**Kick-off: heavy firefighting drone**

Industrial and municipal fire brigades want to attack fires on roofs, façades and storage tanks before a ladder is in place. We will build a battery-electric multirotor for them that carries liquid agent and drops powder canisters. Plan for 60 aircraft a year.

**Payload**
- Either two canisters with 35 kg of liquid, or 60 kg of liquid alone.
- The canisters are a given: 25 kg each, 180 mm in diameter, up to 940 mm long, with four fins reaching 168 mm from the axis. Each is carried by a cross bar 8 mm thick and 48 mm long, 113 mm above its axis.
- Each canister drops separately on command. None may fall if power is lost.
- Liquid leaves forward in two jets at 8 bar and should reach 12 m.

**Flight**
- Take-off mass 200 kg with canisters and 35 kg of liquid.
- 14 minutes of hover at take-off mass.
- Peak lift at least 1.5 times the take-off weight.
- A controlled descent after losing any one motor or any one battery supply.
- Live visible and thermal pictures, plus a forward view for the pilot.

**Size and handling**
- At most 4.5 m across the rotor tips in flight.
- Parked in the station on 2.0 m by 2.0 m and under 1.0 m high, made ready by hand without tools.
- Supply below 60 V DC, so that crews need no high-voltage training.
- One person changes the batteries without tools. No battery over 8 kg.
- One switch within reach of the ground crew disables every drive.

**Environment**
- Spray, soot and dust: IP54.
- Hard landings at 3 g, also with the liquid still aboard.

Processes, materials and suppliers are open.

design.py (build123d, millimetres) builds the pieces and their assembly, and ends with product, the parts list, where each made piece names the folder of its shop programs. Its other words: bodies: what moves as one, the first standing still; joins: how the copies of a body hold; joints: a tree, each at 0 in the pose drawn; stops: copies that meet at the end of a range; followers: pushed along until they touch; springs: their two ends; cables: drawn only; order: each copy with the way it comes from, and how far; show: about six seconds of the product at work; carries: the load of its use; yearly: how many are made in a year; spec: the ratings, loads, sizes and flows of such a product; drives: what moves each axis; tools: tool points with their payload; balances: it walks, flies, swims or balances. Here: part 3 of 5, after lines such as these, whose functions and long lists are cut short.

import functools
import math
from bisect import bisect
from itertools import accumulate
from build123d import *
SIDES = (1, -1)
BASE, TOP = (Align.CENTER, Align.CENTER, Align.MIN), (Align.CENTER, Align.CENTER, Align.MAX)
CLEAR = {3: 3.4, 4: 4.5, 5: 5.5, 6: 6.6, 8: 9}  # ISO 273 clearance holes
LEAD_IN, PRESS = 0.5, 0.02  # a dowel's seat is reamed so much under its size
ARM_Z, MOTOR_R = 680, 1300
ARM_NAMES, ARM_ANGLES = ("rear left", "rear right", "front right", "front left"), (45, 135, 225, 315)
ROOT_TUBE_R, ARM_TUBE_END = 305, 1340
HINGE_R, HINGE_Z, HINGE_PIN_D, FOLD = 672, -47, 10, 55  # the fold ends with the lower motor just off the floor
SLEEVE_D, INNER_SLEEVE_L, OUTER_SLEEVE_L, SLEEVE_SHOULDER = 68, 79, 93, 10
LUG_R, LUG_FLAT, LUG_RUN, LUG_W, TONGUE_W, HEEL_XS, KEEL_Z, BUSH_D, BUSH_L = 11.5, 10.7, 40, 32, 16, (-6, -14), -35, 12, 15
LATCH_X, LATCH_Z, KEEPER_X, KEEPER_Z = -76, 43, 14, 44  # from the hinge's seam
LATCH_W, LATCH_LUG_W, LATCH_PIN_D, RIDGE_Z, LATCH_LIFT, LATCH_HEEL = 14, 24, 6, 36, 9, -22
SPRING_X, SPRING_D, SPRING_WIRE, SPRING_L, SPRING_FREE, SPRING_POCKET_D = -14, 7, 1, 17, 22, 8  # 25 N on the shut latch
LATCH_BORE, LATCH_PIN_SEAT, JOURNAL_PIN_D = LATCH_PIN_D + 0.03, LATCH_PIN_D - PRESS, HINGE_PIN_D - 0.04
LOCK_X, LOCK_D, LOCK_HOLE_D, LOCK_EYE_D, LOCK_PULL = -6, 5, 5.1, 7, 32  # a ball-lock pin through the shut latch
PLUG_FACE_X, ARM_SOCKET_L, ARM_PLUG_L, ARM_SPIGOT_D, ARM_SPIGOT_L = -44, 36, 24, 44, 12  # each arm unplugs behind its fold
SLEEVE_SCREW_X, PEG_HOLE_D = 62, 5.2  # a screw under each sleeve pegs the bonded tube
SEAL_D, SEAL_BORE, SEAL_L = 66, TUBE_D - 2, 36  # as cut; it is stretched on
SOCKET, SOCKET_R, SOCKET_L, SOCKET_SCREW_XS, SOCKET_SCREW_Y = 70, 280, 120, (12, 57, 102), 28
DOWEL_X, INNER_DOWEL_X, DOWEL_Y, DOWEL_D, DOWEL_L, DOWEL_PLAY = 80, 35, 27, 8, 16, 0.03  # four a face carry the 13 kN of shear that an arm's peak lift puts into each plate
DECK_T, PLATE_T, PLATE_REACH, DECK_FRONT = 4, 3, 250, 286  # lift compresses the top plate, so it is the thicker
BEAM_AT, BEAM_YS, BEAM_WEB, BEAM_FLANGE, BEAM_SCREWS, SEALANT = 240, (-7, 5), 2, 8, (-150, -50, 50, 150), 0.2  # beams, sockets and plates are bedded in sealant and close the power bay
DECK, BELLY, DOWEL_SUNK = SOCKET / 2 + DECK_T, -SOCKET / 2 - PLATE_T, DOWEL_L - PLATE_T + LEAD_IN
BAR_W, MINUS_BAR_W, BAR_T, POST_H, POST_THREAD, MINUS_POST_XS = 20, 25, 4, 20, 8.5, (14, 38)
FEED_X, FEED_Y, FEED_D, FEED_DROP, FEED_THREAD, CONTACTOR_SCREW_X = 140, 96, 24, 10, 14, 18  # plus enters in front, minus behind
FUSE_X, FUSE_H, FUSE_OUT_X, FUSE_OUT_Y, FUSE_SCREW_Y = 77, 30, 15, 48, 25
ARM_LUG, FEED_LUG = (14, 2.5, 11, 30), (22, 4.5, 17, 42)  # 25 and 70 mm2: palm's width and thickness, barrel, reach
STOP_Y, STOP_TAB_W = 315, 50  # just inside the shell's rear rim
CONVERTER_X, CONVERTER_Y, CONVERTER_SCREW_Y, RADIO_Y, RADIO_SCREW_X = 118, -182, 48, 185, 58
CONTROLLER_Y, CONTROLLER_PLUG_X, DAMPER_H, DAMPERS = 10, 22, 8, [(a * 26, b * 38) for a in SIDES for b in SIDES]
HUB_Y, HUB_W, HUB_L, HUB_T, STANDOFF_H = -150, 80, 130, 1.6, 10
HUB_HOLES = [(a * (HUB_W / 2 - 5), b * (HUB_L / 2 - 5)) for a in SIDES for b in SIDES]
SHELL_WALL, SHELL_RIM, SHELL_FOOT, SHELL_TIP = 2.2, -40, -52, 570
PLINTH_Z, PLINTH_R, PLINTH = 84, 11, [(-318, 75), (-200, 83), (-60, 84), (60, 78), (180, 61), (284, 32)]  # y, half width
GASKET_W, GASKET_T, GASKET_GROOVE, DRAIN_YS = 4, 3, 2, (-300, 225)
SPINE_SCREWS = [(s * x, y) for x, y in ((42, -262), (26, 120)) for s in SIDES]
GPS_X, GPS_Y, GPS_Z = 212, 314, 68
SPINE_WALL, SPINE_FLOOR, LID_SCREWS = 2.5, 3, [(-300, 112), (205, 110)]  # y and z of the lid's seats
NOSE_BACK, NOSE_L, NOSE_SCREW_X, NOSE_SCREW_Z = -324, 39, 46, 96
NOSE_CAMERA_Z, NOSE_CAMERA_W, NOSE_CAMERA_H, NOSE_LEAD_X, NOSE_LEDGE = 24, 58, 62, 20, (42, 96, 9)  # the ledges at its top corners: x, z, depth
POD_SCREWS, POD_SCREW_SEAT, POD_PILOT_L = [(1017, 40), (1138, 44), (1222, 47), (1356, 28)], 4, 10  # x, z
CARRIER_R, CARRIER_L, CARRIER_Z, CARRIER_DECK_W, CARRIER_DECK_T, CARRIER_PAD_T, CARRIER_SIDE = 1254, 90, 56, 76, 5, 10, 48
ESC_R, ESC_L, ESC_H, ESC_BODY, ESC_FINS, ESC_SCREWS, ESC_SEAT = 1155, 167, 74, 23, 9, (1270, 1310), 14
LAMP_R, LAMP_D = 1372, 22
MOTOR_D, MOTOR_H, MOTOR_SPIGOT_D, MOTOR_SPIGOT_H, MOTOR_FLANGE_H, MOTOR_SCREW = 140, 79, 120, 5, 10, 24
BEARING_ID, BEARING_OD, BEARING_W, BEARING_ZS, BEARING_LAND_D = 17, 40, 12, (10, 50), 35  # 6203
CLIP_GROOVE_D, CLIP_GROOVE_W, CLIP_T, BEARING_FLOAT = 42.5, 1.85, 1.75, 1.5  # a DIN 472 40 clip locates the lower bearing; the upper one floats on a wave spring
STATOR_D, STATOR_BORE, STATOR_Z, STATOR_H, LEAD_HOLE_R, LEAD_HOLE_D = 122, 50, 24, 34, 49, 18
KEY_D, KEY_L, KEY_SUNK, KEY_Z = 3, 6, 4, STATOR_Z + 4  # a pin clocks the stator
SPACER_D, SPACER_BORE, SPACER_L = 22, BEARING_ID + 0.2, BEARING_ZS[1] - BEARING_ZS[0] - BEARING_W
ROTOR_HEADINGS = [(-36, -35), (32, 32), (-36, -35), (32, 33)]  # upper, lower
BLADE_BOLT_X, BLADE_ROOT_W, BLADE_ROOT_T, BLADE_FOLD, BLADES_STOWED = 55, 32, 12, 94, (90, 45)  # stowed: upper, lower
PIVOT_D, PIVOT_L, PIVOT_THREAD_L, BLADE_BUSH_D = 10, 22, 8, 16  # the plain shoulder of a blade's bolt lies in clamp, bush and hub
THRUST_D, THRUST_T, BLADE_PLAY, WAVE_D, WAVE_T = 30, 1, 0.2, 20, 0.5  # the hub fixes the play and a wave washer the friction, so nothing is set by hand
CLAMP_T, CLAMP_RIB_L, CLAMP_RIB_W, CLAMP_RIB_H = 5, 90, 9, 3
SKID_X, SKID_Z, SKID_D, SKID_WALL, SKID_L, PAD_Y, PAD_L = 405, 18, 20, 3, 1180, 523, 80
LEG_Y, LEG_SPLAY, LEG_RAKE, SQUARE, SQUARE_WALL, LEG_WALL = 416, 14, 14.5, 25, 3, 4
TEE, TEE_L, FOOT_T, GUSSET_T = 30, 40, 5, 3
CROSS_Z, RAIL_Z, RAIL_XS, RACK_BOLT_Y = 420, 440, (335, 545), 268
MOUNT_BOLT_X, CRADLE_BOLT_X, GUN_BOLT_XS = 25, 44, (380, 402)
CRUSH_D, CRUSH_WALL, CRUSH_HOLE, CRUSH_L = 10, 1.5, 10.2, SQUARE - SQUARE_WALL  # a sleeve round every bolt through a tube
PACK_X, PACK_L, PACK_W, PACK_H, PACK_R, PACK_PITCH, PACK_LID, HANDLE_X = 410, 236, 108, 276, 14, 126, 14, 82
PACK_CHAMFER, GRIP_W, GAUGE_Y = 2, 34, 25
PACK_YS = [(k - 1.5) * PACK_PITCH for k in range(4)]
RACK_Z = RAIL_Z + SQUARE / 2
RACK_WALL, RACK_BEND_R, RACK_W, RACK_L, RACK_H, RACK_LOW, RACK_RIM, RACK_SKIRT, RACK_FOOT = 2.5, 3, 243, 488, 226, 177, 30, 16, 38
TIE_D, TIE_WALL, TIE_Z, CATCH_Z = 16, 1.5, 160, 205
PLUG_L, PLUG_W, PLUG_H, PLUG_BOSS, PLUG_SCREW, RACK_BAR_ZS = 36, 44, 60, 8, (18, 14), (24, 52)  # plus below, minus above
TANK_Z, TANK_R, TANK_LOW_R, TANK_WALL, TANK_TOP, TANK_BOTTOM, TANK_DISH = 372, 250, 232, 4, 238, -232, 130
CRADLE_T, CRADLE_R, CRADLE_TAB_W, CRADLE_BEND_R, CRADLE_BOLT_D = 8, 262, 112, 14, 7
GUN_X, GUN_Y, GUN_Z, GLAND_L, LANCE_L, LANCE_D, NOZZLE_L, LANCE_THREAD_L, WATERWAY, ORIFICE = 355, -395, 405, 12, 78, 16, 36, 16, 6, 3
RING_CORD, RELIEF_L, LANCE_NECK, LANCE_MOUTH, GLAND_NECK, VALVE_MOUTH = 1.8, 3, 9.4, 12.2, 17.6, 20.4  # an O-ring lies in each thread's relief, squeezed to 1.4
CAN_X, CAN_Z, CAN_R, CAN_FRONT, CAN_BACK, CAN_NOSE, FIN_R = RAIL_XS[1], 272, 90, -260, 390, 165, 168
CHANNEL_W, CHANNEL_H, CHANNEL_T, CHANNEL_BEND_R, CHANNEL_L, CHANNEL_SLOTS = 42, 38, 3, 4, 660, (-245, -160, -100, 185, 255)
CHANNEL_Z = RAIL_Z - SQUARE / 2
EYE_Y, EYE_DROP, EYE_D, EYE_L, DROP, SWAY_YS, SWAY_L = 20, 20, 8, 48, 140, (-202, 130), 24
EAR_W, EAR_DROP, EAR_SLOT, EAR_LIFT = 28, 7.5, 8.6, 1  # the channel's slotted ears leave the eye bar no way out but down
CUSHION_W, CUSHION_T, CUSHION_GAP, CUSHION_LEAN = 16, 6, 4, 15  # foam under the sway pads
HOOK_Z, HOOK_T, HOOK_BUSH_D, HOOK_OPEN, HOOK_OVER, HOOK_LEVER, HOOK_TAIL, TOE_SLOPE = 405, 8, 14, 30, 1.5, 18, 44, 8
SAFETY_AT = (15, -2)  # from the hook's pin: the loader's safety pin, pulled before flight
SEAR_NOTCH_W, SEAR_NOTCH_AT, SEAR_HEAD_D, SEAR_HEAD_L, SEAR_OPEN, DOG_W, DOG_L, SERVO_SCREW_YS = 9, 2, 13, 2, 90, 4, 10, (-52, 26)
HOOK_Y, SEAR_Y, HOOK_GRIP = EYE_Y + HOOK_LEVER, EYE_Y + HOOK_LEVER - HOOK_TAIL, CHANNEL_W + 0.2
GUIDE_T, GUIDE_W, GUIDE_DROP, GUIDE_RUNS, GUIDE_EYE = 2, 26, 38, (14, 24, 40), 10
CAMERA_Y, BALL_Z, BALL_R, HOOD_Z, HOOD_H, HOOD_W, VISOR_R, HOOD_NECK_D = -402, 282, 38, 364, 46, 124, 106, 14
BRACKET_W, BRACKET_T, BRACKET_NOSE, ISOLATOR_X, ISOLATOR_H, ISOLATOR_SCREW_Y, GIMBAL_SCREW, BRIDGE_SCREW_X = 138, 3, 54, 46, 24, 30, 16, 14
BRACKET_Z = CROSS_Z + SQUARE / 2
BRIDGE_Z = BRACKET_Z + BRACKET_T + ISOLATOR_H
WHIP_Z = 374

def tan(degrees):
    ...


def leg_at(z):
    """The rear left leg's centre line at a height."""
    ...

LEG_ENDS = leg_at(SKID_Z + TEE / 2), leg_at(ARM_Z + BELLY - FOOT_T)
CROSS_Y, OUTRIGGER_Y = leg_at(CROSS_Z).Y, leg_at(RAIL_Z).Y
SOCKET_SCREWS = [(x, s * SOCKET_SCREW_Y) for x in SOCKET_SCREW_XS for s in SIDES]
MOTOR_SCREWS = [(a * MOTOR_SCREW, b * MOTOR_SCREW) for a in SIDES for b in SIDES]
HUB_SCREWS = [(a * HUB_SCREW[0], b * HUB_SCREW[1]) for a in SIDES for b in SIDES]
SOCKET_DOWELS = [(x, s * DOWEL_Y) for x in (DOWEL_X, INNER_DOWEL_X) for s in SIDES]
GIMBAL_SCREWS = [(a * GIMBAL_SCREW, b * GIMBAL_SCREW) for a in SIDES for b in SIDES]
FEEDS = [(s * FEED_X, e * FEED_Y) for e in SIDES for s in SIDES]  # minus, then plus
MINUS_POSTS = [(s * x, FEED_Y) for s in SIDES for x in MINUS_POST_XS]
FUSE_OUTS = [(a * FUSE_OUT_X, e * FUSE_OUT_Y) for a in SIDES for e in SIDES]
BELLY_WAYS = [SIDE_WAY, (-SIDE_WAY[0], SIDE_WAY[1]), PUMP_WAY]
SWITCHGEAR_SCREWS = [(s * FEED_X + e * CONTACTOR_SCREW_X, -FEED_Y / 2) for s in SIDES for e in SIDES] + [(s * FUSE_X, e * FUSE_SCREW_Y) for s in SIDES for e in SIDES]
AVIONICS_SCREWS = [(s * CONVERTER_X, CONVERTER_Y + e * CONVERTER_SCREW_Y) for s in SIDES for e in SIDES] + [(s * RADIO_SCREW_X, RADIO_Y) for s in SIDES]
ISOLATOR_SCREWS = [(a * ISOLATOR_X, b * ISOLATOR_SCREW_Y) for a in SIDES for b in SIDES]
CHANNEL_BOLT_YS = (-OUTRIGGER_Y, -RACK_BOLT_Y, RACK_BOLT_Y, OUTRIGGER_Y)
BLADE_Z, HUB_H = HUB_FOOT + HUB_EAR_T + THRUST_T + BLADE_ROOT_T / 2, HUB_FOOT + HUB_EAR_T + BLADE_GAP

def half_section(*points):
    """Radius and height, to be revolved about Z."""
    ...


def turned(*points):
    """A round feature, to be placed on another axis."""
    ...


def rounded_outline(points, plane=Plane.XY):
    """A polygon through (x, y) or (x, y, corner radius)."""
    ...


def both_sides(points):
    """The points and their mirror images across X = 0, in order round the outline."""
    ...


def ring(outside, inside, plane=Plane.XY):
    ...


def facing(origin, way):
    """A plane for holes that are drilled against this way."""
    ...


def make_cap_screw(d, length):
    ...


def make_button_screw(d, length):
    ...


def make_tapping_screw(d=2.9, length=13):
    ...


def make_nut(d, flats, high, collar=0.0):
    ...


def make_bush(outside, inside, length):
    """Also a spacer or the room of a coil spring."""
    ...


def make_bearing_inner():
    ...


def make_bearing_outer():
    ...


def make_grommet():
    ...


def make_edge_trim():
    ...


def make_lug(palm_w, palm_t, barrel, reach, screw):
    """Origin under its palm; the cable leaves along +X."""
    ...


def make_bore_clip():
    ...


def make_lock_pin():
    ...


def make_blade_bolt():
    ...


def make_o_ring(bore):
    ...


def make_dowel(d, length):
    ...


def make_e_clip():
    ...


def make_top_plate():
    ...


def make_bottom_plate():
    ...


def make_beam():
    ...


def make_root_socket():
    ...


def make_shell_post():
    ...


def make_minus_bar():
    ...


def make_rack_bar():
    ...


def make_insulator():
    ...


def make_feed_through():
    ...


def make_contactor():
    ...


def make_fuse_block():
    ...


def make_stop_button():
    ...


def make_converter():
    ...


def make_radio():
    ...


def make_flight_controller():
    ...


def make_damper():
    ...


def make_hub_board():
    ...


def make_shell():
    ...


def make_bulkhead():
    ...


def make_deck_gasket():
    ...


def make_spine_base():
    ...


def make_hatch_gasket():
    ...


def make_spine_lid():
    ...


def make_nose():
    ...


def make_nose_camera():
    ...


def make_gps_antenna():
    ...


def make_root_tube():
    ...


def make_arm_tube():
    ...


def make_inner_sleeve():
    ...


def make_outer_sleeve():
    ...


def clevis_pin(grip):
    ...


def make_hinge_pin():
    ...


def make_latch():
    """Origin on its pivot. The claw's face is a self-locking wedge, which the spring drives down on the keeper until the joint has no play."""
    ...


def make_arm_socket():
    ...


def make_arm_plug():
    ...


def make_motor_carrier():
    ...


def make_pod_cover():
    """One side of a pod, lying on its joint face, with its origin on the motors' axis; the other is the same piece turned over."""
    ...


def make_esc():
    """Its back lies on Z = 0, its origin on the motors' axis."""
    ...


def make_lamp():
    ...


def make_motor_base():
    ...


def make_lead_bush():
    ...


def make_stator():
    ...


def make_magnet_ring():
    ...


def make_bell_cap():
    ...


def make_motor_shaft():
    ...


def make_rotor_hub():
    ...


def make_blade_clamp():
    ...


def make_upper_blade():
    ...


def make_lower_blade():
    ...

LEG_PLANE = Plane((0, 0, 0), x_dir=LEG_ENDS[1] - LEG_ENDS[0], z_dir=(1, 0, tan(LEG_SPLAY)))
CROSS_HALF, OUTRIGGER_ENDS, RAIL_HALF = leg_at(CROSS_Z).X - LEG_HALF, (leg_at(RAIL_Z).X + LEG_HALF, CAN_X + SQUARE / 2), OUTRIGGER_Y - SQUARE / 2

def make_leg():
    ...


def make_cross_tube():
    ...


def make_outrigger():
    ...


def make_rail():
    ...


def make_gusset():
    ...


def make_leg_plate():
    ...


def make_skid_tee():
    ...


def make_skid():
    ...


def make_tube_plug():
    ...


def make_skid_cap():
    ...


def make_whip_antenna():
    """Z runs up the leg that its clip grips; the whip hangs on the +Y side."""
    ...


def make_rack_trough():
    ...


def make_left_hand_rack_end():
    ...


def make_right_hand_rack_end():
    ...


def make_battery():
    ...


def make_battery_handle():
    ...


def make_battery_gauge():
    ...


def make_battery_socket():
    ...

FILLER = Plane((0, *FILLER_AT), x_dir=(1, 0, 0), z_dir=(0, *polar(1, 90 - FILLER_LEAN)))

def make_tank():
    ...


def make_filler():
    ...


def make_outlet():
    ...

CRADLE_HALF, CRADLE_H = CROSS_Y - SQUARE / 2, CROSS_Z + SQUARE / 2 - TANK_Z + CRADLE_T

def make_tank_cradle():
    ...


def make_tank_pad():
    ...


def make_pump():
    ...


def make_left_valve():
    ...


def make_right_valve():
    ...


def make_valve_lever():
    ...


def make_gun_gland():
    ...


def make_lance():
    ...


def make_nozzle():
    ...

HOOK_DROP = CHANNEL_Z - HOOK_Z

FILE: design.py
def channel_holes():
    """In each flange: y along it, z down from the web's top."""
    with BuildSketch() as holes:
        with Locations(*[(y, -HOOK_DROP) for y in CHANNEL_SLOTS]):
            SlotOverall(46, 12)
        with Locations(*[(y, -HOOK_DROP) for y in SWAY_YS]):
            Circle(CLEAR[5] / 2)
        with Locations(*[(SEAR_Y + y, -HOOK_DROP) for y in SERVO_SCREW_YS]):
            Circle(CLEAR[4] / 2)
        with Locations((HOOK_Y + SAFETY_AT[0], SAFETY_AT[1] - HOOK_DROP)):
            Circle(CLEAR[5] / 2)
    return holes.sketch


def channel_flange(top):
    """A flange from a height downward, with its slotted ear: y along it, z from the web's top."""
    eye, slot = -HOOK_DROP - EYE_DROP, EAR_SLOT / 2
    prong = [(EAR_W / 2 + 8, -CHANNEL_H, 5), (EAR_W / 2, eye - EAR_DROP, 3), (slot + 2, eye - EAR_DROP), (slot, eye - EAR_DROP + 3), (slot, eye + EYE_D / 2 + EAR_LIFT, EYE_D / 2)]
    ends = [(-CHANNEL_L / 2, -CHANNEL_H), (-CHANNEL_L / 2, top), (CHANNEL_L / 2, top), (CHANNEL_L / 2, -CHANNEL_H)]
    with BuildSketch() as flange:
        add(rounded_outline([*ends, *((EYE_Y + y, *rest) for y, *rest in both_sides(prong))][::-1]))
        add(channel_holes(), mode=Mode.SUBTRACT)
    return flange.sketch


def make_release_channel():
    half, t, r = CHANNEL_W / 2, CHANNEL_T, CHANNEL_BEND_R
    with BuildPart() as channel:  # Z = 0 is the web's top
        extrude(rounded_outline(both_sides([(half - t, -t, r), (half - t, -2 * CHANNEL_H), (half, -2 * CHANNEL_H), (half, 0, r + t)]), Plane.XZ), CHANNEL_L / 2, both=True)
        extrude(Plane.YZ * channel_flange(1), CHANNEL_W, both=True, mode=Mode.INTERSECT)
        with Locations(*[facing((0, y, -HOOK_DROP), (1, 0, 0)) for y in (HOOK_Y, SEAR_Y)]):
            Hole(HOOK_BUSH_D / 2)
        with Locations(*[(0, y) for y in CHANNEL_BOLT_YS]):
            Hole(CLEAR[6] / 2)
    return channel.part


def make_sway_pad():
    inside, reach = CHANNEL_W / 2 - CHANNEL_T - 0.2, 34
    top, under = CHANNEL_Z - CHANNEL_T - CAN_Z, CHANNEL_Z - CHANNEL_H - CAN_Z
    ridge = (CAN_R + CUSHION_GAP) / math.cos(math.radians(CUSHION_LEAN))
    with BuildPart() as pad:  # origin on the canister's axis; its two feet lean to the canister's round
        with BuildSketch(Plane.XZ):
            Polygon(*both_sides([(8, ridge - 8 * tan(CUSHION_LEAN)), (reach, ridge - reach * tan(CUSHION_LEAN)), (reach, 95), (CHANNEL_W / 2, under - 5), (CHANNEL_W / 2, under - 0.3), (inside, under - 0.3),
                                 (inside, top - 5), (inside - 5, top)]), align=None)
            with Locations((0, CAN_R + CUSHION_GAP)):
                SlotOverall(28, 18, mode=Mode.SUBTRACT)
        extrude(amount=SWAY_L / 2, both=True)
        with Locations(facing((0, 0, HOOK_Z - CAN_Z), (1, 0, 0))):
            Hole(CLEAR[5] / 2)
    return pad.part


def make_cushion():
    with BuildPart() as cushion:
        Box(CUSHION_W, SWAY_L, CUSHION_T, align=BASE)
    return cushion.part


def make_hook():
    """Origin on its pin, X along the canister. The toe has no lip and slopes off, so the load pulls it open with a lever of 21 mm, against 10 of dry friction.
    Its tail lies on the sear, and horn and heel stop on the channel's web; the horn lets the tail rise a little past the sear, so that this turns shut freely."""
    web, tail = HOOK_DROP - CHANNEL_T, HINGE_PIN_D / 2
    tip, throat = ((x - HOOK_LEVER, x * tan(TOE_SLOPE) - EYE_DROP - EYE_D / 2 / math.cos(math.radians(TOE_SLOPE))) for x in (-6, EYE_D / 2 + 1.2))
    heel, horn, sole = Vector(17, web).rotate(Axis.Z, -HOOK_OPEN), Vector(-28, web).rotate(Axis.Z, HOOK_OVER), -EYE_DROP - 13
    with BuildPart() as hook:
        extrude(rounded_outline([(-HOOK_TAIL - 0.7, tail), (-HOOK_TAIL, 9.5), (horn.X, horn.Y), (0, 13, 20), (heel.X, heel.Y), (22, -7), (10, -15, 6), (10, sole, 12), (throat[0], sole, 6), (tip[0], tip[1] - 3),
                                 tip, (*throat, 2.5), (throat[0], -12, 3), (-29, tail, 8)]), HOOK_T)
        Hole(HINGE_PIN_D / 2)
        with Locations(SAFETY_AT):
            Hole(CLEAR[5] / 2)
    return hook.part


def make_hook_pin():
    return clevis_pin(HOOK_GRIP)


def make_hook_bush():
    reach, bore = CHANNEL_W / 2 - CHANNEL_T - HOOK_T / 2 - 0.6, HINGE_PIN_D / 2 + 0.05
    with BuildPart() as bush:
        revolve(half_section((bore, -CHANNEL_T), (HOOK_BUSH_D / 2 - 0.4, -CHANNEL_T), (HOOK_BUSH_D / 2 + 0.02, 0.4 - CHANNEL_T), (HOOK_BUSH_D / 2 + 0.02, 0), (9, 0), (9, reach), (bore, reach)), Axis.Z)
    return bush.part


def make_sear():
    """A shaft notched past its axis: a quarter turn lets the hook's tail through, and the load gives the servo no torque but friction."""
    r, half, head = JOURNAL_PIN_D / 2, CHANNEL_W / 2, -CHANNEL_W / 2 - SEAR_HEAD_L
    with BuildPart() as sear:
        revolve(half_section((0, head), (SEAR_HEAD_D / 2 - LEAD_IN, head), (SEAR_HEAD_D / 2, head + LEAD_IN), (SEAR_HEAD_D / 2, -half - 0.1), (r, -half - 0.1), (r, half + 1), (r - LEAD_IN, half + 1 + LEAD_IN), (0, half + 1 + LEAD_IN)), Axis.Z)
        with BuildSketch(Plane.YZ), Locations((0, head)):  # takes the two flats of the servo's 6 mm shaft
            SlotOverall(2 * DOG_L, DOG_W, rotation=90)
        extrude(amount=SEAR_HEAD_D, both=True, mode=Mode.SUBTRACT)
        with Locations((SEAR_NOTCH_AT, 0, 0)):
            Box(HINGE_PIN_D, HINGE_PIN_D, SEAR_NOTCH_W, align=(Align.MAX, Align.CENTER, Align.CENTER), mode=Mode.SUBTRACT)
    return sear.part


def make_servo():
    with BuildPart() as servo:  # its face lies on Z = 0, its output at the origin
        with Locations((sum(SERVO_SCREW_YS) / 2, 0)):
            Box(66, 30, 48, align=TOP)
            Box(92, 22, 8, align=TOP)
        Hole(7.2, 8)
        with Locations(*[(x, 0) for x in SERVO_SCREW_YS]):
            Hole(4 / 2, 8)
    return servo.part


def make_servo_output():
    face, tip = -SEAR_HEAD_L - 0.1, DOG_L - SEAR_HEAD_L - DOG_W / 2
    with BuildPart() as output:
        revolve(half_section((0, -7.9), (7.1, -7.9), (7.1, face), (3, face), (3, tip - LEAD_IN), (3 - LEAD_IN, tip), (0, tip)), Axis.Z)
        with Locations(*[(0, s * (DOG_W / 2 + 0.98), face) for s in SIDES]):
            Box(6, 2, DOG_L, align=BASE, mode=Mode.SUBTRACT)
    return output.part


def make_nose_guide():
    t, back, front, toe = GUIDE_T, *GUIDE_RUNS
    with BuildPart() as guide:  # origin on its bolt, under the channel's web
        side = [(back, 0), (-front, 0, 2 * t), (-front, t - GUIDE_DROP, t), (-front - toe, t - GUIDE_DROP), (-front - toe, -GUIDE_DROP), (t - front, -GUIDE_DROP, 2 * t), (t - front, -t, t), (back, -t)]
        extrude(rounded_outline(side, Plane.YZ), GUIDE_W / 2, both=True)
        Hole(CLEAR[6] / 2, t)
        with Locations((0, GUIDE_EYE - front - toe, t - GUIDE_DROP)):
            Hole(2, t)  # for the canister's arming wire
    return guide.part


ALONG_Y = Plane((0, 0, 0), x_dir=(1, 0, 0), z_dir=(0, 1, 0))


def make_canister():
    eye = HOOK_Z - EYE_DROP - CAN_Z
    with BuildPart() as can:
        add(ALONG_Y * turned((0, CAN_FRONT), (CAN_R, CAN_FRONT), (CAN_R, CAN_BACK - 30), (CAN_R - 6, CAN_BACK - 12), (CAN_R - 20, CAN_BACK), (0, CAN_BACK)))
        with Locations(*[(s * 8, EYE_Y, CAN_R - 2) for s in SIDES]):
            Box(6, 18, eye + 7 - CAN_R + 2, align=BASE)
        with Locations((0, EYE_Y, eye)):
            Cylinder(EYE_D / 2, EYE_L, rotation=(0, 90, 0))
    return can.part


def make_canister_nose():
    with BuildPart() as nose:
        with BuildSketch():
            with BuildLine():
                arc = EllipticalCenterArc((0, CAN_FRONT), CAN_R, CAN_NOSE, start_angle=270, arc_size=90)
                Polyline(arc @ 0, (0, CAN_FRONT), arc @ 1)
            make_face()
        revolve(axis=Axis.Y)
    return nose.part


def make_canister_fin():
    with BuildPart() as fin:  # stands along +X from the canister's axis
        extrude(rounded_outline([(CAN_R + 2, 150), (FIN_R, 178, 14), (FIN_R, 455), (CAN_R + 14, 425), (CAN_R + 2, 345)]), 1.5, both=True)
        for y in (150, 322):
            with BuildSketch(Plane.XZ.offset(-y)):
                add(ring(2 * CAN_R + 8, 2 * CAN_R))
                Rectangle(2 * CAN_R, 76, align=(Align.MIN, Align.CENTER), mode=Mode.INTERSECT)
            extrude(amount=-24)
        with Locations((CAN_R + 26, 290)):
            Cylinder(5, 250, rotation=(90, 0, 0))
    return fin.part


def make_canister_tail():
    with BuildPart() as tail:
        add(ALONG_Y * turned((0, 0), (64, 0), (64, 20), (40, 30), (36, 44), (48, 56), (50, 82), (42, 102), (32, 102), (26, 72), (0, 72)))
    return tail.part


# ---------------------------------------------------------------- camera
def make_camera_bracket():
    back = -CROSS_Y + SQUARE / 2 - CAMERA_Y
    with BuildPart() as bracket:
        with BuildSketch():
            with Locations((0, (back - BRACKET_NOSE) / 2)):
                RectangleRounded(BRACKET_W, back + BRACKET_NOSE, 6)
            RectangleRounded(64, 64, 10, mode=Mode.SUBTRACT)
            with Locations(*[(s * MOUNT_BOLT_X, -CROSS_Y - CAMERA_Y) for s in SIDES]):
                Circle(CLEAR[6] / 2, mode=Mode.SUBTRACT)
            with Locations(*ISOLATOR_SCREWS):
                Circle(CLEAR[4] / 2, mode=Mode.SUBTRACT)
        extrude(amount=BRACKET_T)
    return bracket.part


def make_isolator():
    with BuildPart() as isolator:
        with Locations((0, 0, 3.5), (0, 0, ISOLATOR_H - 3.5)):
            Box(12, 2 * ISOLATOR_SCREW_Y + 14, 7)
        with Locations(*[(0, y, ISOLATOR_H / 2) for y in (-20, -9, 9, 20)]):
            Torus(ISOLATOR_H / 2 - 2.5, 1.5, rotation=(90, 0, 0))
        with Locations(*[facing((0, s * ISOLATOR_SCREW_Y, 0), (0, 0, -1)) for s in SIDES], (0, 0, ISOLATOR_H)):
            Hole(4 / 2, 7)
    return isolator.part


def make_camera_bridge():
    with BuildPart() as bridge:
        with BuildSketch():
            SlotCenterToCenter(2 * ISOLATOR_X, 16)
            SlotCenterToCenter(2 * BRIDGE_SCREW_X, 24)
            Circle(HOOD_NECK_D / 2 + 0.3, mode=Mode.SUBTRACT)
            with Locations(*[(s * ISOLATOR_X, 0) for s in SIDES]):
                Circle(CLEAR[4] / 2, mode=Mode.SUBTRACT)
            with Locations(*[(s * BRIDGE_SCREW_X, 0) for s in SIDES]):
                Circle(CLEAR[3] / 2, mode=Mode.SUBTRACT)
        extrude(amount=BRACKET_T)
    return bridge.part


def make_camera_hood():
    with BuildPart() as hood:  # Z = 0 is its open underside
        with BuildSketch():
            Circle(VISOR_R)
            with Locations((0, 8)):
                Rectangle(2 * VISOR_R, VISOR_R, align=(Align.CENTER, Align.MIN), mode=Mode.SUBTRACT)
        extrude(amount=3)
        for s in SIDES:
            extrude(rounded_outline([(-24, 1), (8, -34), (8, 1)], Plane.YZ.offset(s * (VISOR_R - 5))), 1.5, both=True)
        extrude(rounded_outline([(-VISOR_R + 4, 2), (-HOOD_W / 2 + 2, 2), (-HOOD_W / 2 + 2, 28)], Plane.YZ), 2, both=True)
        with BuildSketch():
            RectangleRounded(HOOD_W + 10, HOOD_W + 10, 20)
        extrude(amount=9)
        with BuildSketch():
            RectangleRounded(HOOD_W, HOOD_W, 12)
        extrude(amount=HOOD_H)
        with BuildSketch():
            RectangleRounded(HOOD_W - 6, HOOD_W - 6, 9)
        extrude(amount=HOOD_H - 4, mode=Mode.SUBTRACT)
        with BuildSketch(Plane.XY.offset(HOOD_H)):
            SlotCenterToCenter(2 * BRIDGE_SCREW_X, 18)
        extrude(amount=BRIDGE_Z - HOOD_Z - HOOD_H)
        with Locations((0, 0, HOOD_H)):  # lines the bridge's hole for the cable
            Cylinder(HOOD_NECK_D / 2, BRIDGE_Z + BRACKET_T + 2 - HOOD_Z - HOOD_H, align=BASE)
        Hole(5)
        with Locations(*GIMBAL_SCREWS):
            Hole(CLEAR[3] / 2)
        with Locations(*[(s * BRIDGE_SCREW_X, 0, BRIDGE_Z - HOOD_Z) for s in SIDES]):
            Hole(2.2 / 2, 13)
    return hood.part


# The gimbal's four parts have their origin in the ball's middle
PAN_FACE, ROLL_FACE, TILT_FACE = HOOD_Z + 10 - BALL_Z, 56, -42


def make_gimbal_base():
    top = HOOD_Z + HOOD_H - 4 - BALL_Z
    with BuildPart() as base:
        with Locations((0, 0, top)):
            Cylinder(29, top - PAN_FACE, align=TOP)
            with Locations(*GIMBAL_SCREWS):
                Hole(3 / 2, 8)
        with Locations(facing((0, 0, PAN_FACE), (0, 0, -1))):
            Hole(10.05, 10)
    return base.part


def make_gimbal_pan_arm():
    with BuildPart() as arm:
        with Locations((0, 0, PAN_FACE - 0.2)):
            Cylinder(25, 22, align=TOP)
            Cylinder(10, 10, align=BASE)
        low = PAN_FACE - 22.2
        extrude(rounded_outline([(0, low), (64, low, 10), (64, 0), (73, 0), (73, low + 9, 19), (0, low + 9)], Plane.YZ), 13, both=True)
        with Locations(facing((0, ROLL_FACE, 0), (0, -1, 0))):
            Cylinder(19, 17, align=TOP)
            Hole(7.05, 8)
    return arm.part


def make_gimbal_roll_arm():
    with BuildPart() as arm:
        with Locations(facing((0, ROLL_FACE - 0.2, 0), (0, 1, 0))):
            Cylinder(18, 14, align=TOP)
            Cylinder(7, 8, align=BASE)
        extrude(rounded_outline([(0, 42), (0, 50), (TILT_FACE - 15, 50, 24), (TILT_FACE - 15, 0), (TILT_FACE - 7, 0), (TILT_FACE - 7, 42, 16)]), 11, both=True)
        with Locations(facing((TILT_FACE, 0, 0), (1, 0, 0))):
            Cylinder(18, 15, align=TOP)
            Hole(7.05, 8)
    return arm.part


def make_gimbal_head():
    with BuildPart() as head:
        Sphere(BALL_R)
        with Locations(facing((TILT_FACE + 0.2, 0, 0), (-1, 0, 0))):
            Cylinder(17, 14, align=TOP)
            Cylinder(7, 8, align=BASE)
        split(bisect_by=facing((0, 8 - BALL_R, 0), (0, 1, 0)))
        with Locations(facing((-8, 8 - BALL_R, 0), (0, -1, 0))):
            Hole(11, 2)  # zoom lens
        with Locations(facing((13, 8 - BALL_R, 0), (0, -1, 0))):
            Hole(7, 2)  # thermal lens
    return head.part

# ---------------------------------------------------------------- places
UP, DOWN, FORE, AFT = (0, 0, 1), (0, 0, -1), (0, -1, 0), (0, 1, 0)
CORNERS = [(1, 1), (-1, 1), (-1, -1), (1, -1)]  # in the order of the arms
BEAM_ANGLES = (0, 90, 180, 270)


def on(origin, way=UP, x_dir=None):
    """A place whose Z points this way: a screw's head side."""
    return Plane(origin, x_dir=x_dir, z_dir=way).location


CENTRE = Pos(0, 0, ARM_Z)
ARMS = [CENTRE * Rot(0, 0, angle) for angle in ARM_ANGLES]
ROOTS, SEAMS, PODS = ([arm * Pos(r, 0, 0) for arm in ARMS] for r in (SOCKET_R, HINGE_R, MOTOR_R))
FLANKS = [pod * Rot(turn, 0, 0) for pod in PODS for turn in (-90, 90)]  # beside the upper motor's controller, then the lower one's
MOTORS = [pod * Rot(turn, 0, 0) * Pos(0, 0, CARRIER_Z) for pod in PODS for turn in (0, 180)]
BELLS = [MOTORS[2 * k + i] * Rot(0, 0, SIDES[i] * (ROTOR_HEADINGS[k][i] - ARM_ANGLES[k])) for k in range(4) for i in (0, 1)]
HUBS = [bell * Pos(0, 0, MOTOR_H) for bell in BELLS]
BLADES = [hub * Rot(0, 0, turn) * Pos(BLADE_BOLT_X, 0, BLADE_Z) for hub in HUBS for turn in (0, 180)]
CLAMP_UNDER = BLADE_ROOT_T / 2 + THRUST_T + BLADE_PLAY
BEAMS = [CENTRE * Rot(0, 0, angle) * Pos(0, BEAM_AT, 0) for angle in BEAM_ANGLES]
RACKS = [Rot(0, 0, turn) * Pos(PACK_X, 0, RACK_Z) for turn in (0, 180)]
PACKS = [rack * Pos(0, y, RACK_WALL) for rack in RACKS for y in PACK_YS]
LEG_MIDDLE = (LEG_ENDS[0] + LEG_ENDS[1]) / 2
LEGS = [Pos(a * LEG_MIDDLE.X, b * LEG_MIDDLE.Y, LEG_MIDDLE.Z) * turn * LEG_PLANE.location for (a, b), turn in zip(CORNERS, (Rot(0, 0, 0), Rot(180, 0, 0), Rot(0, 0, 180), Rot(0, 180, 0)))]
TEES = [on((a * LEG_ENDS[0].X, b * LEG_ENDS[0].Y, SKID_Z), (0, -a, 0), (0, 0, -1)) for a, b in CORNERS]
GUSSETS = [on((0, b * leg_at(BRACKET_Z + 0.4).Y, BRACKET_Z + 0.4), Vector(a, 0, 0).cross(Vector(0, -b * tan(LEG_RAKE), 1)), (a, 0, 0)) * Pos(0, 0, -GUSSET_T / 2) for a, b in CORNERS]
CRUSH_SLEEVES = [*((f"Rail-{n + 1}", (x, e * RACK_BOLT_Y, RAIL_Z), UP) for n, x in enumerate(s * x for s in SIDES for x in RAIL_XS) for e in SIDES),  # tube, place, and the side it goes in from
                 *((f"Cross tube-{n + 1}", (s * x, b * CROSS_Y, CROSS_Z), out) for n, b in enumerate(SIDES) for x, out in ((MOUNT_BOLT_X, UP), (CRADLE_BOLT_X, (0, -b, 0))) for s in SIDES),
                 *((f"Outrigger-{k + 1}", (a * x, b * OUTRIGGER_Y, RAIL_Z), DOWN) for k, (a, b) in enumerate(CORNERS) for x in (*GUN_BOLT_XS * (b < 0), CAN_X))]
TANK, CAMERA, BALL = Pos(0, 0, TANK_Z), Pos(0, CAMERA_Y, 0), Pos(0, CAMERA_Y, BALL_Z)
GUNS = [Pos(s * GUN_X, GUN_Y, GUN_Z) for s in SIDES]
MUZZLES = [gun * on((0, 0, 0), FORE) for gun in GUNS]
CANS, CHANNELS = ([Pos(s * CAN_X, 0, z) for s in SIDES] for z in (CAN_Z, CHANNEL_Z))
HOOKS, SEARS = ([on((s * CAN_X, y, HOOK_Z), (s, 0, 0), x_dir) for s in SIDES] for y, x_dir in ((HOOK_Y, AFT), (SEAR_Y, UP)))
SERVOS = [hook * Pos(SEAR_Y - HOOK_Y, 0, -CHANNEL_W / 2) for hook in HOOKS]
WHIP = on((leg_at(WHIP_Z).X, -leg_at(WHIP_Z).Y, WHIP_Z), (-tan(LEG_SPLAY), tan(LEG_RAKE), 1), (-1, 0, -tan(LEG_SPLAY)))
RACK_BAR_X = RACK_WALL - RACK_W / 2 - PLUG_BOSS
FLOOR, BAR_Z, HUB_Z = BELLY + PLATE_T, BELLY + PLATE_T + POST_H, SOCKET / 2 + STANDOFF_H
HUB_PLUG_Z = HUB_Z + HUB_T + 2.5
PLUGS = [seam * on((PLUG_FACE_X, 0, 0), (1, 0, 0), DOWN) for seam in SEAMS]
# A lug's X is the way that its cable leaves. Each rack is fed from opposite ends of its bars, so that its packs share evenly
PLUS_LUGS = [CENTRE * on((s * FUSE_X + x, y, FLOOR + FUSE_H), UP, (0, y, 0)) for s in SIDES for x, y in FUSE_OUTS]
MINUS_LUGS = [CENTRE * on((x, y, BAR_Z + BAR_T + n * ARM_LUG[1]), UP, out) for n, out in enumerate((AFT, FORE)) for x, y in MINUS_POSTS]
BELLY_LUGS = [CENTRE * on((x, y, BELLY - FEED_DROP), DOWN, (x, 0, 0)) for x, y in FEEDS]
RACK_LUGS = [on((s * (PACK_X + RACK_BAR_X - BAR_T), e * PACK_YS[-1], RACK_Z + z), (-s, 0, 0), (0, -e, 0)) for s in SIDES for e, z in zip(SIDES, RACK_BAR_ZS[::-1])]
TERMINALS = [at for rack in RACKS for y in PACK_YS for z in RACK_BAR_ZS for at in [rack * on((RACK_BAR_X - BAR_T, y, z), (-1, 0, 0))] if all((at.position - lug.position).length > 1 for lug in RACK_LUGS)]

if __name__ == "__main__":
    button, cap = make_button_screw, make_cap_screw
    nut5, nut6, nut8, nut16, tapping = make_nut(5, 8, 4.7, 1.5), make_nut(6, 10, 5.2, 1.8), make_nut(8, 13, 4), make_nut(16, 24, 8), make_tapping_screw()

    def many(piece, places):
        return [place * piece for place in places]

    assembly = Compound(children=[
        # Centre frame
        CENTRE * Pos(0, 0, BELLY) * make_bottom_plate(),  # Bottom plate-1
        CENTRE * Pos(0, 0, SOCKET / 2) * make_top_plate(),  # Top plate-1
        *many(make_beam(), BEAMS),  # Beam
        *many(make_root_socket(), ROOTS),  # Root socket
        *many(make_dowel(DOWEL_D, DOWEL_L), [root * on((x, y, z), way) for root in ROOTS for z, way in ((DECK - 1, DOWN), (BELLY, UP)) for x, y in SOCKET_DOWELS]),  # Socket dowel
        *many(button(5, 14), [beam * on((x, 0, z), out) for z, out in ((DECK, UP), (BELLY, DOWN)) for beam in BEAMS for x in BEAM_SCREWS]),  # Beam screw
        *many(button(6, 14), [root * Pos(x, y, DECK) for root in ROOTS for x, y in SOCKET_SCREWS]),  # Deck screw
        *many(button(6, 20), [root * on((x, y, BELLY - FOOT_T), DOWN) for root in ROOTS for x, y in SOCKET_SCREWS]),  # Leg screw
        *many(make_root_tube(), [arm * Pos(ROOT_TUBE_R, 0, 0) for arm in ARMS]),  # Root tube
        *many(button(5, 8), [root * on((DOWEL_X, SOCKET / 2, 0), AFT) for root in ROOTS]),  # Root screw
        *many(make_grommet(), [CENTRE * Pos(*at, BELLY) for at in BELLY_WAYS]),  # Grommet
        *many(make_edge_trim(), [CENTRE * Pos(0, 0, DECK - DECK_T / 2) * Rot(0, turn, 0) for turn in (0, 180)]),  # Edge trim
        # Power and avionics
        *many(make_feed_through(), [CENTRE * Pos(x, y, BELLY) for x, y in FEEDS]),  # Feed-through
        *many(make_nut(FEED_D, 30, 7), [CENTRE * Pos(x, y, FLOOR) for x, y in FEEDS]),  # Feed-through nut
        *many(make_insulator(), [CENTRE * Pos(x, y, FLOOR) for x, y in MINUS_POSTS]),  # Insulator
        *many(button(6, 10), [CENTRE * on((x, y, BELLY), DOWN) for x, y in MINUS_POSTS]),  # Insulator screw
        CENTRE * Pos(0, FEED_Y, BAR_Z) * make_minus_bar(),  # Distribution bar-1
        *many(make_contactor(), [CENTRE * Pos(s * FEED_X, -FEED_Y / 2, FLOOR) for s in SIDES]),  # Contactor
        *many(make_fuse_block(), [CENTRE * Rot(0, 0, turn) * Pos(FUSE_X, 0, FLOOR) for turn in (0, 180)]),  # Fuse block
        *many(button(5, 14), [CENTRE * on((x, y, BELLY), DOWN) for x, y in SWITCHGEAR_SCREWS]),  # Switchgear screw
        *many(button(8, 16), [CENTRE * Pos(s * FEED_X, y, BAR_Z + BAR_T) for s in SIDES for y in (-FEED_Y, 0, FEED_Y)] + [lug * Pos(0, 0, FEED_LUG[1]) for lug in BELLY_LUGS]),  # Feed screw
        *many(make_lug(*FEED_LUG, 8), BELLY_LUGS),  # Feed lug
        *many(make_lug(*ARM_LUG, 6), PLUS_LUGS + MINUS_LUGS),  # Arm lug
        *many(button(6, 12), [lug * Pos(0, 0, ARM_LUG[1]) for lug in PLUS_LUGS]),  # Fuse screw
        *many(button(6, 16), [lug * Pos(0, 0, ARM_LUG[1]) for lug in MINUS_LUGS[len(MINUS_POSTS):]]),  # Bar screw
        CENTRE * Pos(0, STOP_Y, BELLY) * make_stop_button(),  # Stop button-1
        CENTRE * Pos(0, STOP_Y, FLOOR) * nut16,  # Panel nut-1
        *many(make_converter(), [CENTRE * Pos(s * CONVERTER_X, CONVERTER_Y, DECK) for s in SIDES]),  # Converter
        CENTRE * Pos(0, RADIO_Y, DECK) * make_radio(),  # Radio-1
        *many(button(4, 8), [CENTRE * Pos(x, y, DECK + 3) for x, y in AVIONICS_SCREWS]),  # Avionics screw
        *many(make_damper(), [CENTRE * Pos(x, CONTROLLER_Y + y, DECK) for x, y in DAMPERS]),  # Damper
        CENTRE * Pos(0, CONTROLLER_Y, DECK + DAMPER_H) * make_flight_controller(),  # Flight controller-1
        *many(make_bush(4.2, 3, STANDOFF_H), [CENTRE * Pos(x, HUB_Y + y, SOCKET / 2) for x, y in HUB_HOLES]),  # Standoff
        CENTRE * Pos(0, HUB_Y, HUB_Z) * make_hub_board(),  # Hub board-1
        *many(button(3, 6), [CENTRE * Pos(x, HUB_Y + y, HUB_Z + HUB_T) for x, y in HUB_HOLES]),  # Board screw
        # Covers
        *many(make_shell_post(), [CENTRE * Pos(x, y, DECK) for x, y in SPINE_SCREWS]),  # Shell post
        *many(button(5, 14), [CENTRE * on((x, y, SOCKET / 2), DOWN) for x, y in SPINE_SCREWS]),  # Post screw
        CENTRE * Pos(0, 0, DECK) * make_deck_gasket(),  # Deck gasket-1
        CENTRE * make_shell(),  # Shell-1
        CENTRE * make_bulkhead(),  # Shell bulkhead-1
        *many(make_gps_antenna(), [CENTRE * Pos(s * GPS_X, GPS_Y, GPS_Z) for s in SIDES]),  # GNSS antenna
        *many(nut8, [CENTRE * on((s * GPS_X, GPS_Y, GPS_Z - SHELL_WALL), DOWN) for s in SIDES]),  # Antenna nut
        CENTRE * Pos(0, 0, PLINTH_Z + GASKET_GROOVE - GASKET_T) * make_hatch_gasket(),  # Hatch gasket-1
        CENTRE * make_spine_base(),  # Spine base-1
        *many(button(5, 14), [CENTRE * Pos(x, y, PLINTH_Z + SPINE_FLOOR) for x, y in SPINE_SCREWS]),  # Spine screw
        CENTRE * make_spine_lid(),  # Spine lid-1
        *many(tapping, [CENTRE * Pos(0, y, z + 3) for y, z in LID_SCREWS]),  # Lid screw
        CENTRE * make_nose(),  # Nose-1
        CENTRE * on((0, NOSE_BACK - NOSE_L + 15, NOSE_CAMERA_Z), FORE, (1, 0, 0)) * make_nose_camera(),  # Nose camera-1
        *many(tapping, [CENTRE * on((s * NOSE_SCREW_X, NOSE_BACK - 3, NOSE_SCREW_Z - 6), FORE) for s in SIDES]),  # Nose screw
        # Folding joints
        *many(make_bush(SEAL_D, SEAL_BORE, SEAL_L), [seam * on((-INNER_SLEEVE_L, 0, 0), (-1, 0, 0)) for seam in SEAMS]),  # Arm seal
        *many(make_inner_sleeve(), SEAMS),  # Inner sleeve
        *many(make_outer_sleeve(), SEAMS),  # Outer sleeve
        *many(button(5, 8), [seam * on((SLEEVE_SCREW_X, 0, KEEL_Z), DOWN) for seam in SEAMS]),  # Sleeve screw
        *many(make_arm_socket(), PLUGS),  # Arm socket
        *many(button(5, 12), [seam * on((-SLEEVE_SCREW_X, 0, KEEL_Z), DOWN) for seam in SEAMS]),  # Peg screw
        *many(make_arm_plug(), PLUGS),  # Arm plug
        *many(make_bush(BUSH_D + 0.03, HINGE_PIN_D + 0.02, BUSH_L), [seam * on((0, -BUSH_L / 2, HINGE_Z), AFT) for seam in SEAMS]),  # Hinge bush
        *many(make_hinge_pin(), [seam * on((0, LUG_W / 2, HINGE_Z), AFT) for seam in SEAMS]),  # Hinge pin
        *many(make_e_clip(), [seam * on((0, -LUG_W / 2 - 0.25, HINGE_Z), FORE, (1, 0, 0)) for seam in SEAMS]),  # Hinge clip
        *many(make_latch(), [seam * Pos(LATCH_X, 0, LATCH_Z) for seam in SEAMS]),  # Latch
        *many(make_dowel(LATCH_PIN_D, LATCH_LUG_W), [seam * on((LATCH_X, -LATCH_LUG_W / 2, LATCH_Z), AFT) for seam in SEAMS]),  # Latch pin
        *many(make_dowel(LATCH_PIN_D, LATCH_LUG_W), [seam * on((KEEPER_X, -LATCH_LUG_W / 2, KEEPER_Z), AFT) for seam in SEAMS]),  # Keeper pin
        *many(make_bush(SPRING_D, SPRING_D - 2 * SPRING_WIRE, SPRING_L), [seam * Pos(LATCH_X + SPRING_X, 0, RIDGE_Z - 1) for seam in SEAMS]),  # Latch spring
        *many(make_lock_pin(), [seam * on((LOCK_X, LATCH_LUG_W / 2, KEEPER_Z), AFT) for seam in SEAMS]),  # Lock pin
        # Arms and pods
        *many(make_arm_tube(), SEAMS),  # Arm tube
        *many(make_motor_carrier(), PODS),  # Motor carrier
        *many(make_esc(), [flank * Pos(0, 0, CARRIER_SIDE) for flank in FLANKS]),  # Speed controller
        *many(cap(5, 35), [flank * Pos(x - MOTOR_R, 0, CARRIER_SIDE + ESC_SEAT) for flank in FLANKS for x in ESC_SCREWS]),  # Controller screw
        *many(make_pod_cover(), FLANKS),  # Pod cover
        *many(tapping, [flank * Pos(x - MOTOR_R, y, POD_SCREW_SEAT) for flank in FLANKS for x, y in POD_SCREWS]),  # Pod screw
        *many(make_lamp(), [ARMS[k] * on((LAMP_R, 0, 0), (1, 0, 0)) for k in (0, 3)]),  # Red lamp
        *many(make_lamp(), [ARMS[k] * on((LAMP_R, 0, 0), (1, 0, 0)) for k in (1, 2)]),  # Green lamp
        # Motors and rotors
        *many(make_motor_base(), MOTORS),  # Motor base
        *many(cap(6, 20), [motor * Pos(x, y, MOTOR_FLANGE_H) for motor in MOTORS for x, y in MOTOR_SCREWS]),  # Motor screw
        *many(make_bearing_outer(), [motor * Pos(0, 0, z) for motor in MOTORS for z in BEARING_ZS]),  # Bearing outer
        *many(make_bearing_inner(), [motor * Pos(0, 0, z) for motor in MOTORS for z in BEARING_ZS]),  # Bearing inner
        *many(make_bore_clip(), [motor * Pos(0, 0, BEARING_ZS[0] - CLIP_T) for motor in MOTORS]),  # Bearing clip
        *many(make_bush(BEARING_OD - 1, BEARING_LAND_D, BEARING_FLOAT), [motor * Pos(0, 0, BEARING_ZS[1] - BEARING_FLOAT) for motor in MOTORS]),  # Bearing spring
        *many(make_dowel(KEY_D, KEY_L), [motor * on((STATOR_BORE / 2 - KEY_SUNK, 0, KEY_Z), (1, 0, 0)) for motor in MOTORS]),  # Stator pin
        *many(make_lead_bush(), [motor * Pos(0, LEAD_HOLE_R, 0) for motor in MOTORS]),  # Lead bush
        *many(make_stator(), [motor * Pos(0, 0, STATOR_Z) for motor in MOTORS]),  # Stator
        *many(make_motor_shaft(), BELLS),  # Motor shaft
        *many(make_bush(SPACER_D, SPACER_BORE, SPACER_L), [motor * Pos(0, 0, BEARING_ZS[0] + BEARING_W) for motor in MOTORS]),  # Bearing spacer
        *many(nut16, [bell * on((0, 0, BEARING_ZS[0]), DOWN) for bell in BELLS]),  # Shaft nut
        *many(make_magnet_ring(), BELLS),  # Magnet ring
        *many(make_bell_cap(), BELLS),  # Bell cap
        *many(make_rotor_hub(), HUBS),  # Rotor hub
        *many(make_blade_clamp(), [hub * Pos(0, 0, HUB_H) for hub in HUBS]),  # Blade clamp
        *many(button(6, 45), [hub * Pos(x, y, HUB_H + CLAMP_T) for hub in HUBS for x, y in HUB_SCREWS]),  # Hub screw
        *many(make_upper_blade(), [blade for n, blade in enumerate(BLADES) if n % 4 < 2]),  # Upper blade
        *many(make_lower_blade(), [blade * Rot(180, 0, 0) for n, blade in enumerate(BLADES) if n % 4 >= 2]),  # Lower blade
        *many(make_bush(BLADE_BUSH_D, PIVOT_D + 0.02, BLADE_ROOT_T), [blade * Pos(0, 0, -BLADE_ROOT_T / 2) for blade in BLADES]),  # Blade bush
        *many(make_bush(THRUST_D, PIVOT_D + 0.2, THRUST_T), [blade * on((0, 0, s * BLADE_ROOT_T / 2), (0, 0, s)) for blade in BLADES for s in SIDES]),  # Thrust washer
        *many(make_bush(WAVE_D, 10.5, WAVE_T), [blade * Pos(0, 0, BLADE_ROOT_T / 2 + THRUST_T) for blade in BLADES]),  # Wave washer
        *many(make_blade_bolt(), [blade * Pos(0, 0, CLAMP_UNDER + CLAMP_T) for blade in BLADES]),  # Blade bolt
        # Landing frame
        *many(make_leg(), LEGS),  # Leg
        *many(make_leg_plate(), [root * Pos(0, 0, BELLY - FOOT_T) for root in ROOTS]),  # Leg plate
        *many(make_cross_tube(), [Pos(0, s * CROSS_Y, CROSS_Z) * Rot(0, 0, 90 - 90 * s) for s in SIDES]),  # Cross tube
        *many(make_outrigger(), [Pos(0, b * OUTRIGGER_Y, RAIL_Z) * Rot(0, 0, 90 - 90 * a) for a, b in CORNERS]),  # Outrigger
        *many(make_rail(), [Pos(s * x, 0, RAIL_Z) * Rot(0, 0, 90) for s in SIDES for x in RAIL_XS]),  # Rail
        *many(make_bush(CRUSH_D, CRUSH_D - 2 * CRUSH_WALL, CRUSH_L), [on(at, out) * Pos(0, 0, SQUARE / 2 - CRUSH_L) for _, at, out in CRUSH_SLEEVES]),  # Crush sleeve
        *many(make_gusset(), GUSSETS),  # Gusset
        *many(make_skid_tee(), TEES),  # Skid tee
        *many(make_tube_plug(), [on((a * OUTRIGGER_ENDS[1], b * OUTRIGGER_Y, RAIL_Z), (a, 0, 0)) for a, b in CORNERS]),  # Tube plug
        *many(make_skid(), [on((s * LEG_ENDS[0].X, 0, SKID_Z), AFT, (1, 0, 0)) for s in SIDES]),  # Skid
        *many(button(5, 30), [tee * on((0, -TEE / 2, 0), FORE) for tee in TEES]),  # Skid screw
        *many(make_bush(2 * SKID_Z, SKID_D, PAD_L), [on((a * LEG_ENDS[0].X, b * (PAD_Y - PAD_L / 2), SKID_Z), (0, b, 0)) for a, b in CORNERS]),  # Skid pad
        *many(make_skid_cap(), [Pos(a * LEG_ENDS[0].X, b * SKID_L / 2, SKID_Z) * Rot(0, 0, 90 - 90 * b) for a, b in CORNERS]),  # Skid cap
        WHIP * make_whip_antenna(),  # Whip antenna-1
        # Batteries
        *many(make_rack_trough(), RACKS),  # Rack trough
        *many(make_left_hand_rack_end(), [rack * Pos(0, RACK_L / 2, 0) for rack in RACKS]),  # Left-hand rack end
        *many(make_right_hand_rack_end(), [rack * Pos(0, -RACK_L / 2, 0) for rack in RACKS]),  # Right-hand rack end
        *many(make_bush(TIE_D, TIE_D - 2 * TIE_WALL, RACK_W - 2 * RACK_WALL), [rack * on((RACK_WALL - RACK_W / 2, y + PACK_PITCH / 2, TIE_Z), (1, 0, 0)) for rack in RACKS for y in PACK_YS[:-1]]),  # Rack tie
        *many(cap(6, 40), [on((s * x, e * RACK_BOLT_Y, CHANNEL_Z - CHANNEL_T * (x == CAN_X)), DOWN) for s in SIDES for x in RAIL_XS for e in SIDES]),  # Rack bolt
        *many(nut6, [Pos(s * x, e * RACK_BOLT_Y, RACK_Z + RACK_WALL) for s in SIDES for x in RAIL_XS for e in SIDES]),  # Rack nut
        *many(make_battery_socket(), [pack * Pos(RACK_WALL - RACK_W / 2, 0, 0) for pack in PACKS]),  # Battery socket
        *many(button(4, 10), [pack * on((RACK_WALL - RACK_W / 2 + PLUG_SCREW[0], s * PLUG_SCREW[1], -RACK_WALL), DOWN) for pack in PACKS for s in SIDES]),  # Socket screw
        *many(make_rack_bar(), [rack * on((RACK_BAR_X, 0, z), (-1, 0, 0), UP) for rack in RACKS for z in RACK_BAR_ZS]),  # Rack bar
        *many(button(6, 14), TERMINALS),  # Terminal screw
        *many(make_lug(*FEED_LUG, 6), RACK_LUGS),  # Rack lug
        *many(button(6, 20), [lug * Pos(0, 0, FEED_LUG[1]) for lug in RACK_LUGS]),  # Lug screw
        *many(make_battery(), PACKS),  # Battery
        *many(make_battery_handle(), [pack * Pos(0, 0, PACK_H + PACK_LID) for pack in PACKS]),  # Battery handle
        *many(make_battery_gauge(), [Pos(0, GAUGE_Y, PACK_H + PACK_LID) * pack for pack in PACKS]),  # Battery gauge
        # Tank, pump and spray guns
        TANK * Pos(0, 0, -CRADLE_T) * make_tank_cradle(),  # Tank cradle-1
        *many(cap(6, 45), [on((a * CRADLE_BOLT_X, b * (CROSS_Y + SQUARE / 2), CROSS_Z), (0, b, 0)) for a, b in CORNERS]),  # Cradle bolt
        *many(nut6, [on((a * CRADLE_BOLT_X, b * (CRADLE_HALF - CRADLE_T), CROSS_Z), (0, -b, 0)) for a, b in CORNERS]),  # Cradle nut
        TANK * make_tank(),  # Tank-1
        TANK * FILLER.location * make_filler(),  # Filler-1
        TANK * Pos(0, 0, TANK_BOTTOM) * make_outlet(),  # Tank outlet-1
        CENTRE * Pos(0, 0, BELLY) * make_tank_pad(),  # Tank pad-1
        Pos(0, CROSS_Y, BRACKET_Z) * make_pump(),  # Pump-1
        *many(cap(6, 35), [on((s * MOUNT_BOLT_X, CROSS_Y, CROSS_Z - SQUARE / 2), DOWN) for s in SIDES]),  # Pump bolt
        GUNS[0] * make_left_valve(),  # Left valve-1
        GUNS[1] * make_right_valve(),  # Right valve-1
        GUNS[0] * make_valve_lever(),  # Left valve lever-1
        GUNS[1] * make_valve_lever(),  # Right valve lever-1
        *many(button(6, 35), [Pos(s * x, -OUTRIGGER_Y, RACK_Z) for s in SIDES for x in GUN_BOLT_XS]),  # Gun bolt
        *many(make_gun_gland(), MUZZLES),  # Gun gland
        *many(make_lance(), [muzzle * Pos(0, 0, GLAND_L) for muzzle in MUZZLES]),  # Lance
        *many(make_nozzle(), [muzzle * Pos(0, 0, GLAND_L + LANCE_L) for muzzle in MUZZLES]),  # Nozzle
        *many(make_o_ring(17), [muzzle * Pos(0, 0, -RELIEF_L / 2) for muzzle in MUZZLES]),  # Gland ring
        *many(make_o_ring(9), [muzzle * Pos(0, 0, GLAND_L + z) for muzzle in MUZZLES for z in (-RELIEF_L / 2, LANCE_L + RELIEF_L / 2)]),  # Lance ring
        # Releases and canisters
        *many(make_release_channel(), CHANNELS),  # Release channel
        *many(make_nose_guide(), [channel * Pos(0, -OUTRIGGER_Y, -CHANNEL_T) for channel in CHANNELS]),  # Nose guide
        *many(cap(6, 40), [channel * on((0, -OUTRIGGER_Y, -CHANNEL_T - GUIDE_T), DOWN) for channel in CHANNELS]),  # Guide bolt
        *many(cap(6, 40), [channel * on((0, OUTRIGGER_Y, -CHANNEL_T), DOWN) for channel in CHANNELS]),  # Channel bolt
        *many(nut6, [channel * Pos(0, e * OUTRIGGER_Y, SQUARE) for channel in CHANNELS for e in SIDES]),  # Channel nut
        *many(make_sway_pad(), [can * Pos(0, y, 0) for can in CANS for y in SWAY_YS]),  # Sway pad
        *many(make_cushion(), [can * Rot(0, s * CUSHION_LEAN, 0) * Pos(0, y, CAN_R + CUSHION_GAP - CUSHION_T) for can in CANS for y in SWAY_YS for s in SIDES]),  # Cushion
        *many(button(5, 50), [hook * Pos(y - HOOK_Y, 0, CHANNEL_W / 2) for hook in HOOKS for y in SWAY_YS]),  # Pad bolt
        *many(nut5, [servo * on((y - SEAR_Y, 0, 0), DOWN) for servo in SERVOS for y in SWAY_YS]),  # Pad nut
        *many(make_hook_bush(), [axle * on((0, 0, e * (CHANNEL_W / 2 - CHANNEL_T)), (0, 0, -e)) for pair in zip(HOOKS, SEARS) for axle in pair for e in SIDES]),  # Hook bush
        *many(make_hook(), [on((s * CAN_X - HOOK_T / 2, HOOK_Y, HOOK_Z), (1, 0, 0), AFT) for s in SIDES]),  # Hook
        *many(make_hook_pin(), [hook * Pos(0, 0, CHANNEL_W / 2) for hook in HOOKS]),  # Hook pin
        *many(make_e_clip(), [on((s * (CAN_X - CHANNEL_W / 2 - 0.25), HOOK_Y, HOOK_Z), (-s, 0, 0), (0, -s, 0)) for s in SIDES]),  # Hook clip
        *many(make_sear(), SEARS),  # Sear
        *many(make_servo(), SERVOS),  # Servo
        *many(make_servo_output(), [sear * Pos(0, 0, -CHANNEL_W / 2) for sear in SEARS]),  # Servo output
        *many(button(4, 10), [servo * Pos(y, 0, CHANNEL_T) for servo in SERVOS for y in SERVO_SCREW_YS]),  # Servo screw
        *many(make_canister(), CANS),  # Canister
        *many(make_canister_nose(), CANS),  # Canister nose
        *many(make_canister_fin(), [can * Rot(0, 45 + 90 * i, 0) for can in CANS for i in range(4)]),  # Canister fin
        *many(make_canister_tail(), [can * Pos(0, CAN_BACK, 0) for can in CANS]),  # Canister tail
        # Camera
        CAMERA * Pos(0, 0, BRACKET_Z) * make_camera_bracket(),  # Camera bracket-1
        *many(cap(6, 40), [Pos(s * MOUNT_BOLT_X, -CROSS_Y, BRACKET_Z + BRACKET_T) for s in SIDES]),  # Bracket bolt
        *many(nut6, [on((s * MOUNT_BOLT_X, -CROSS_Y, CROSS_Z - SQUARE / 2), DOWN) for s in SIDES]),  # Bracket nut
        *many(make_isolator(), [CAMERA * Pos(s * ISOLATOR_X, 0, BRACKET_Z + BRACKET_T) for s in SIDES]),  # Isolator
        *many(button(4, 8), [CAMERA * on((x, y, BRACKET_Z), DOWN) for x, y in ISOLATOR_SCREWS] + [CAMERA * Pos(s * ISOLATOR_X, 0, BRIDGE_Z + BRACKET_T) for s in SIDES]),  # Isolator screw
        CAMERA * Pos(0, 0, BRIDGE_Z) * make_camera_bridge(),  # Camera bridge-1
        CAMERA * Pos(0, 0, HOOD_Z) * make_camera_hood(),  # Camera hood-1
        *many(tapping, [CAMERA * Pos(s * BRIDGE_SCREW_X, 0, BRIDGE_Z + BRACKET_T) for s in SIDES]),  # Bridge screw
        *many(button(3, 10), [CAMERA * Pos(x, y, HOOD_Z + HOOD_H) for x, y in GIMBAL_SCREWS]),  # Gimbal screw
        BALL * make_gimbal_base(),  # Gimbal base-1
        BALL * make_gimbal_pan_arm(),  # Gimbal pan arm-1

        BALL * make_gimbal_roll_arm(),  # Gimbal roll arm-1
        BALL * make_gimbal_head(),  # Gimbal head-1
    ])


# ---------------------------------------------------------------- the product
def copies(name, count, group=0):
    """The names of a piece's copies, taken so many to a group."""
    return [f"{name}-{group * count + i + 1}" for i in range(count)]


def copy(name, index=0):
    return f"{name}-{index + 1}"


def point(place, *at):
    return [round(v, 3) for v in (place * Pos(*at)).position]


def way(place, *along):
    return [round(v, 6) for v in (place * Pos(*along)).position - place.position]


def made(material, finish, **more):
    return {"material": material, "finish": finish, **more}


def unit(name, grams, finish="black plastic", **more):
    return {"bought": name, "grams": grams, "finish": finish, **more}
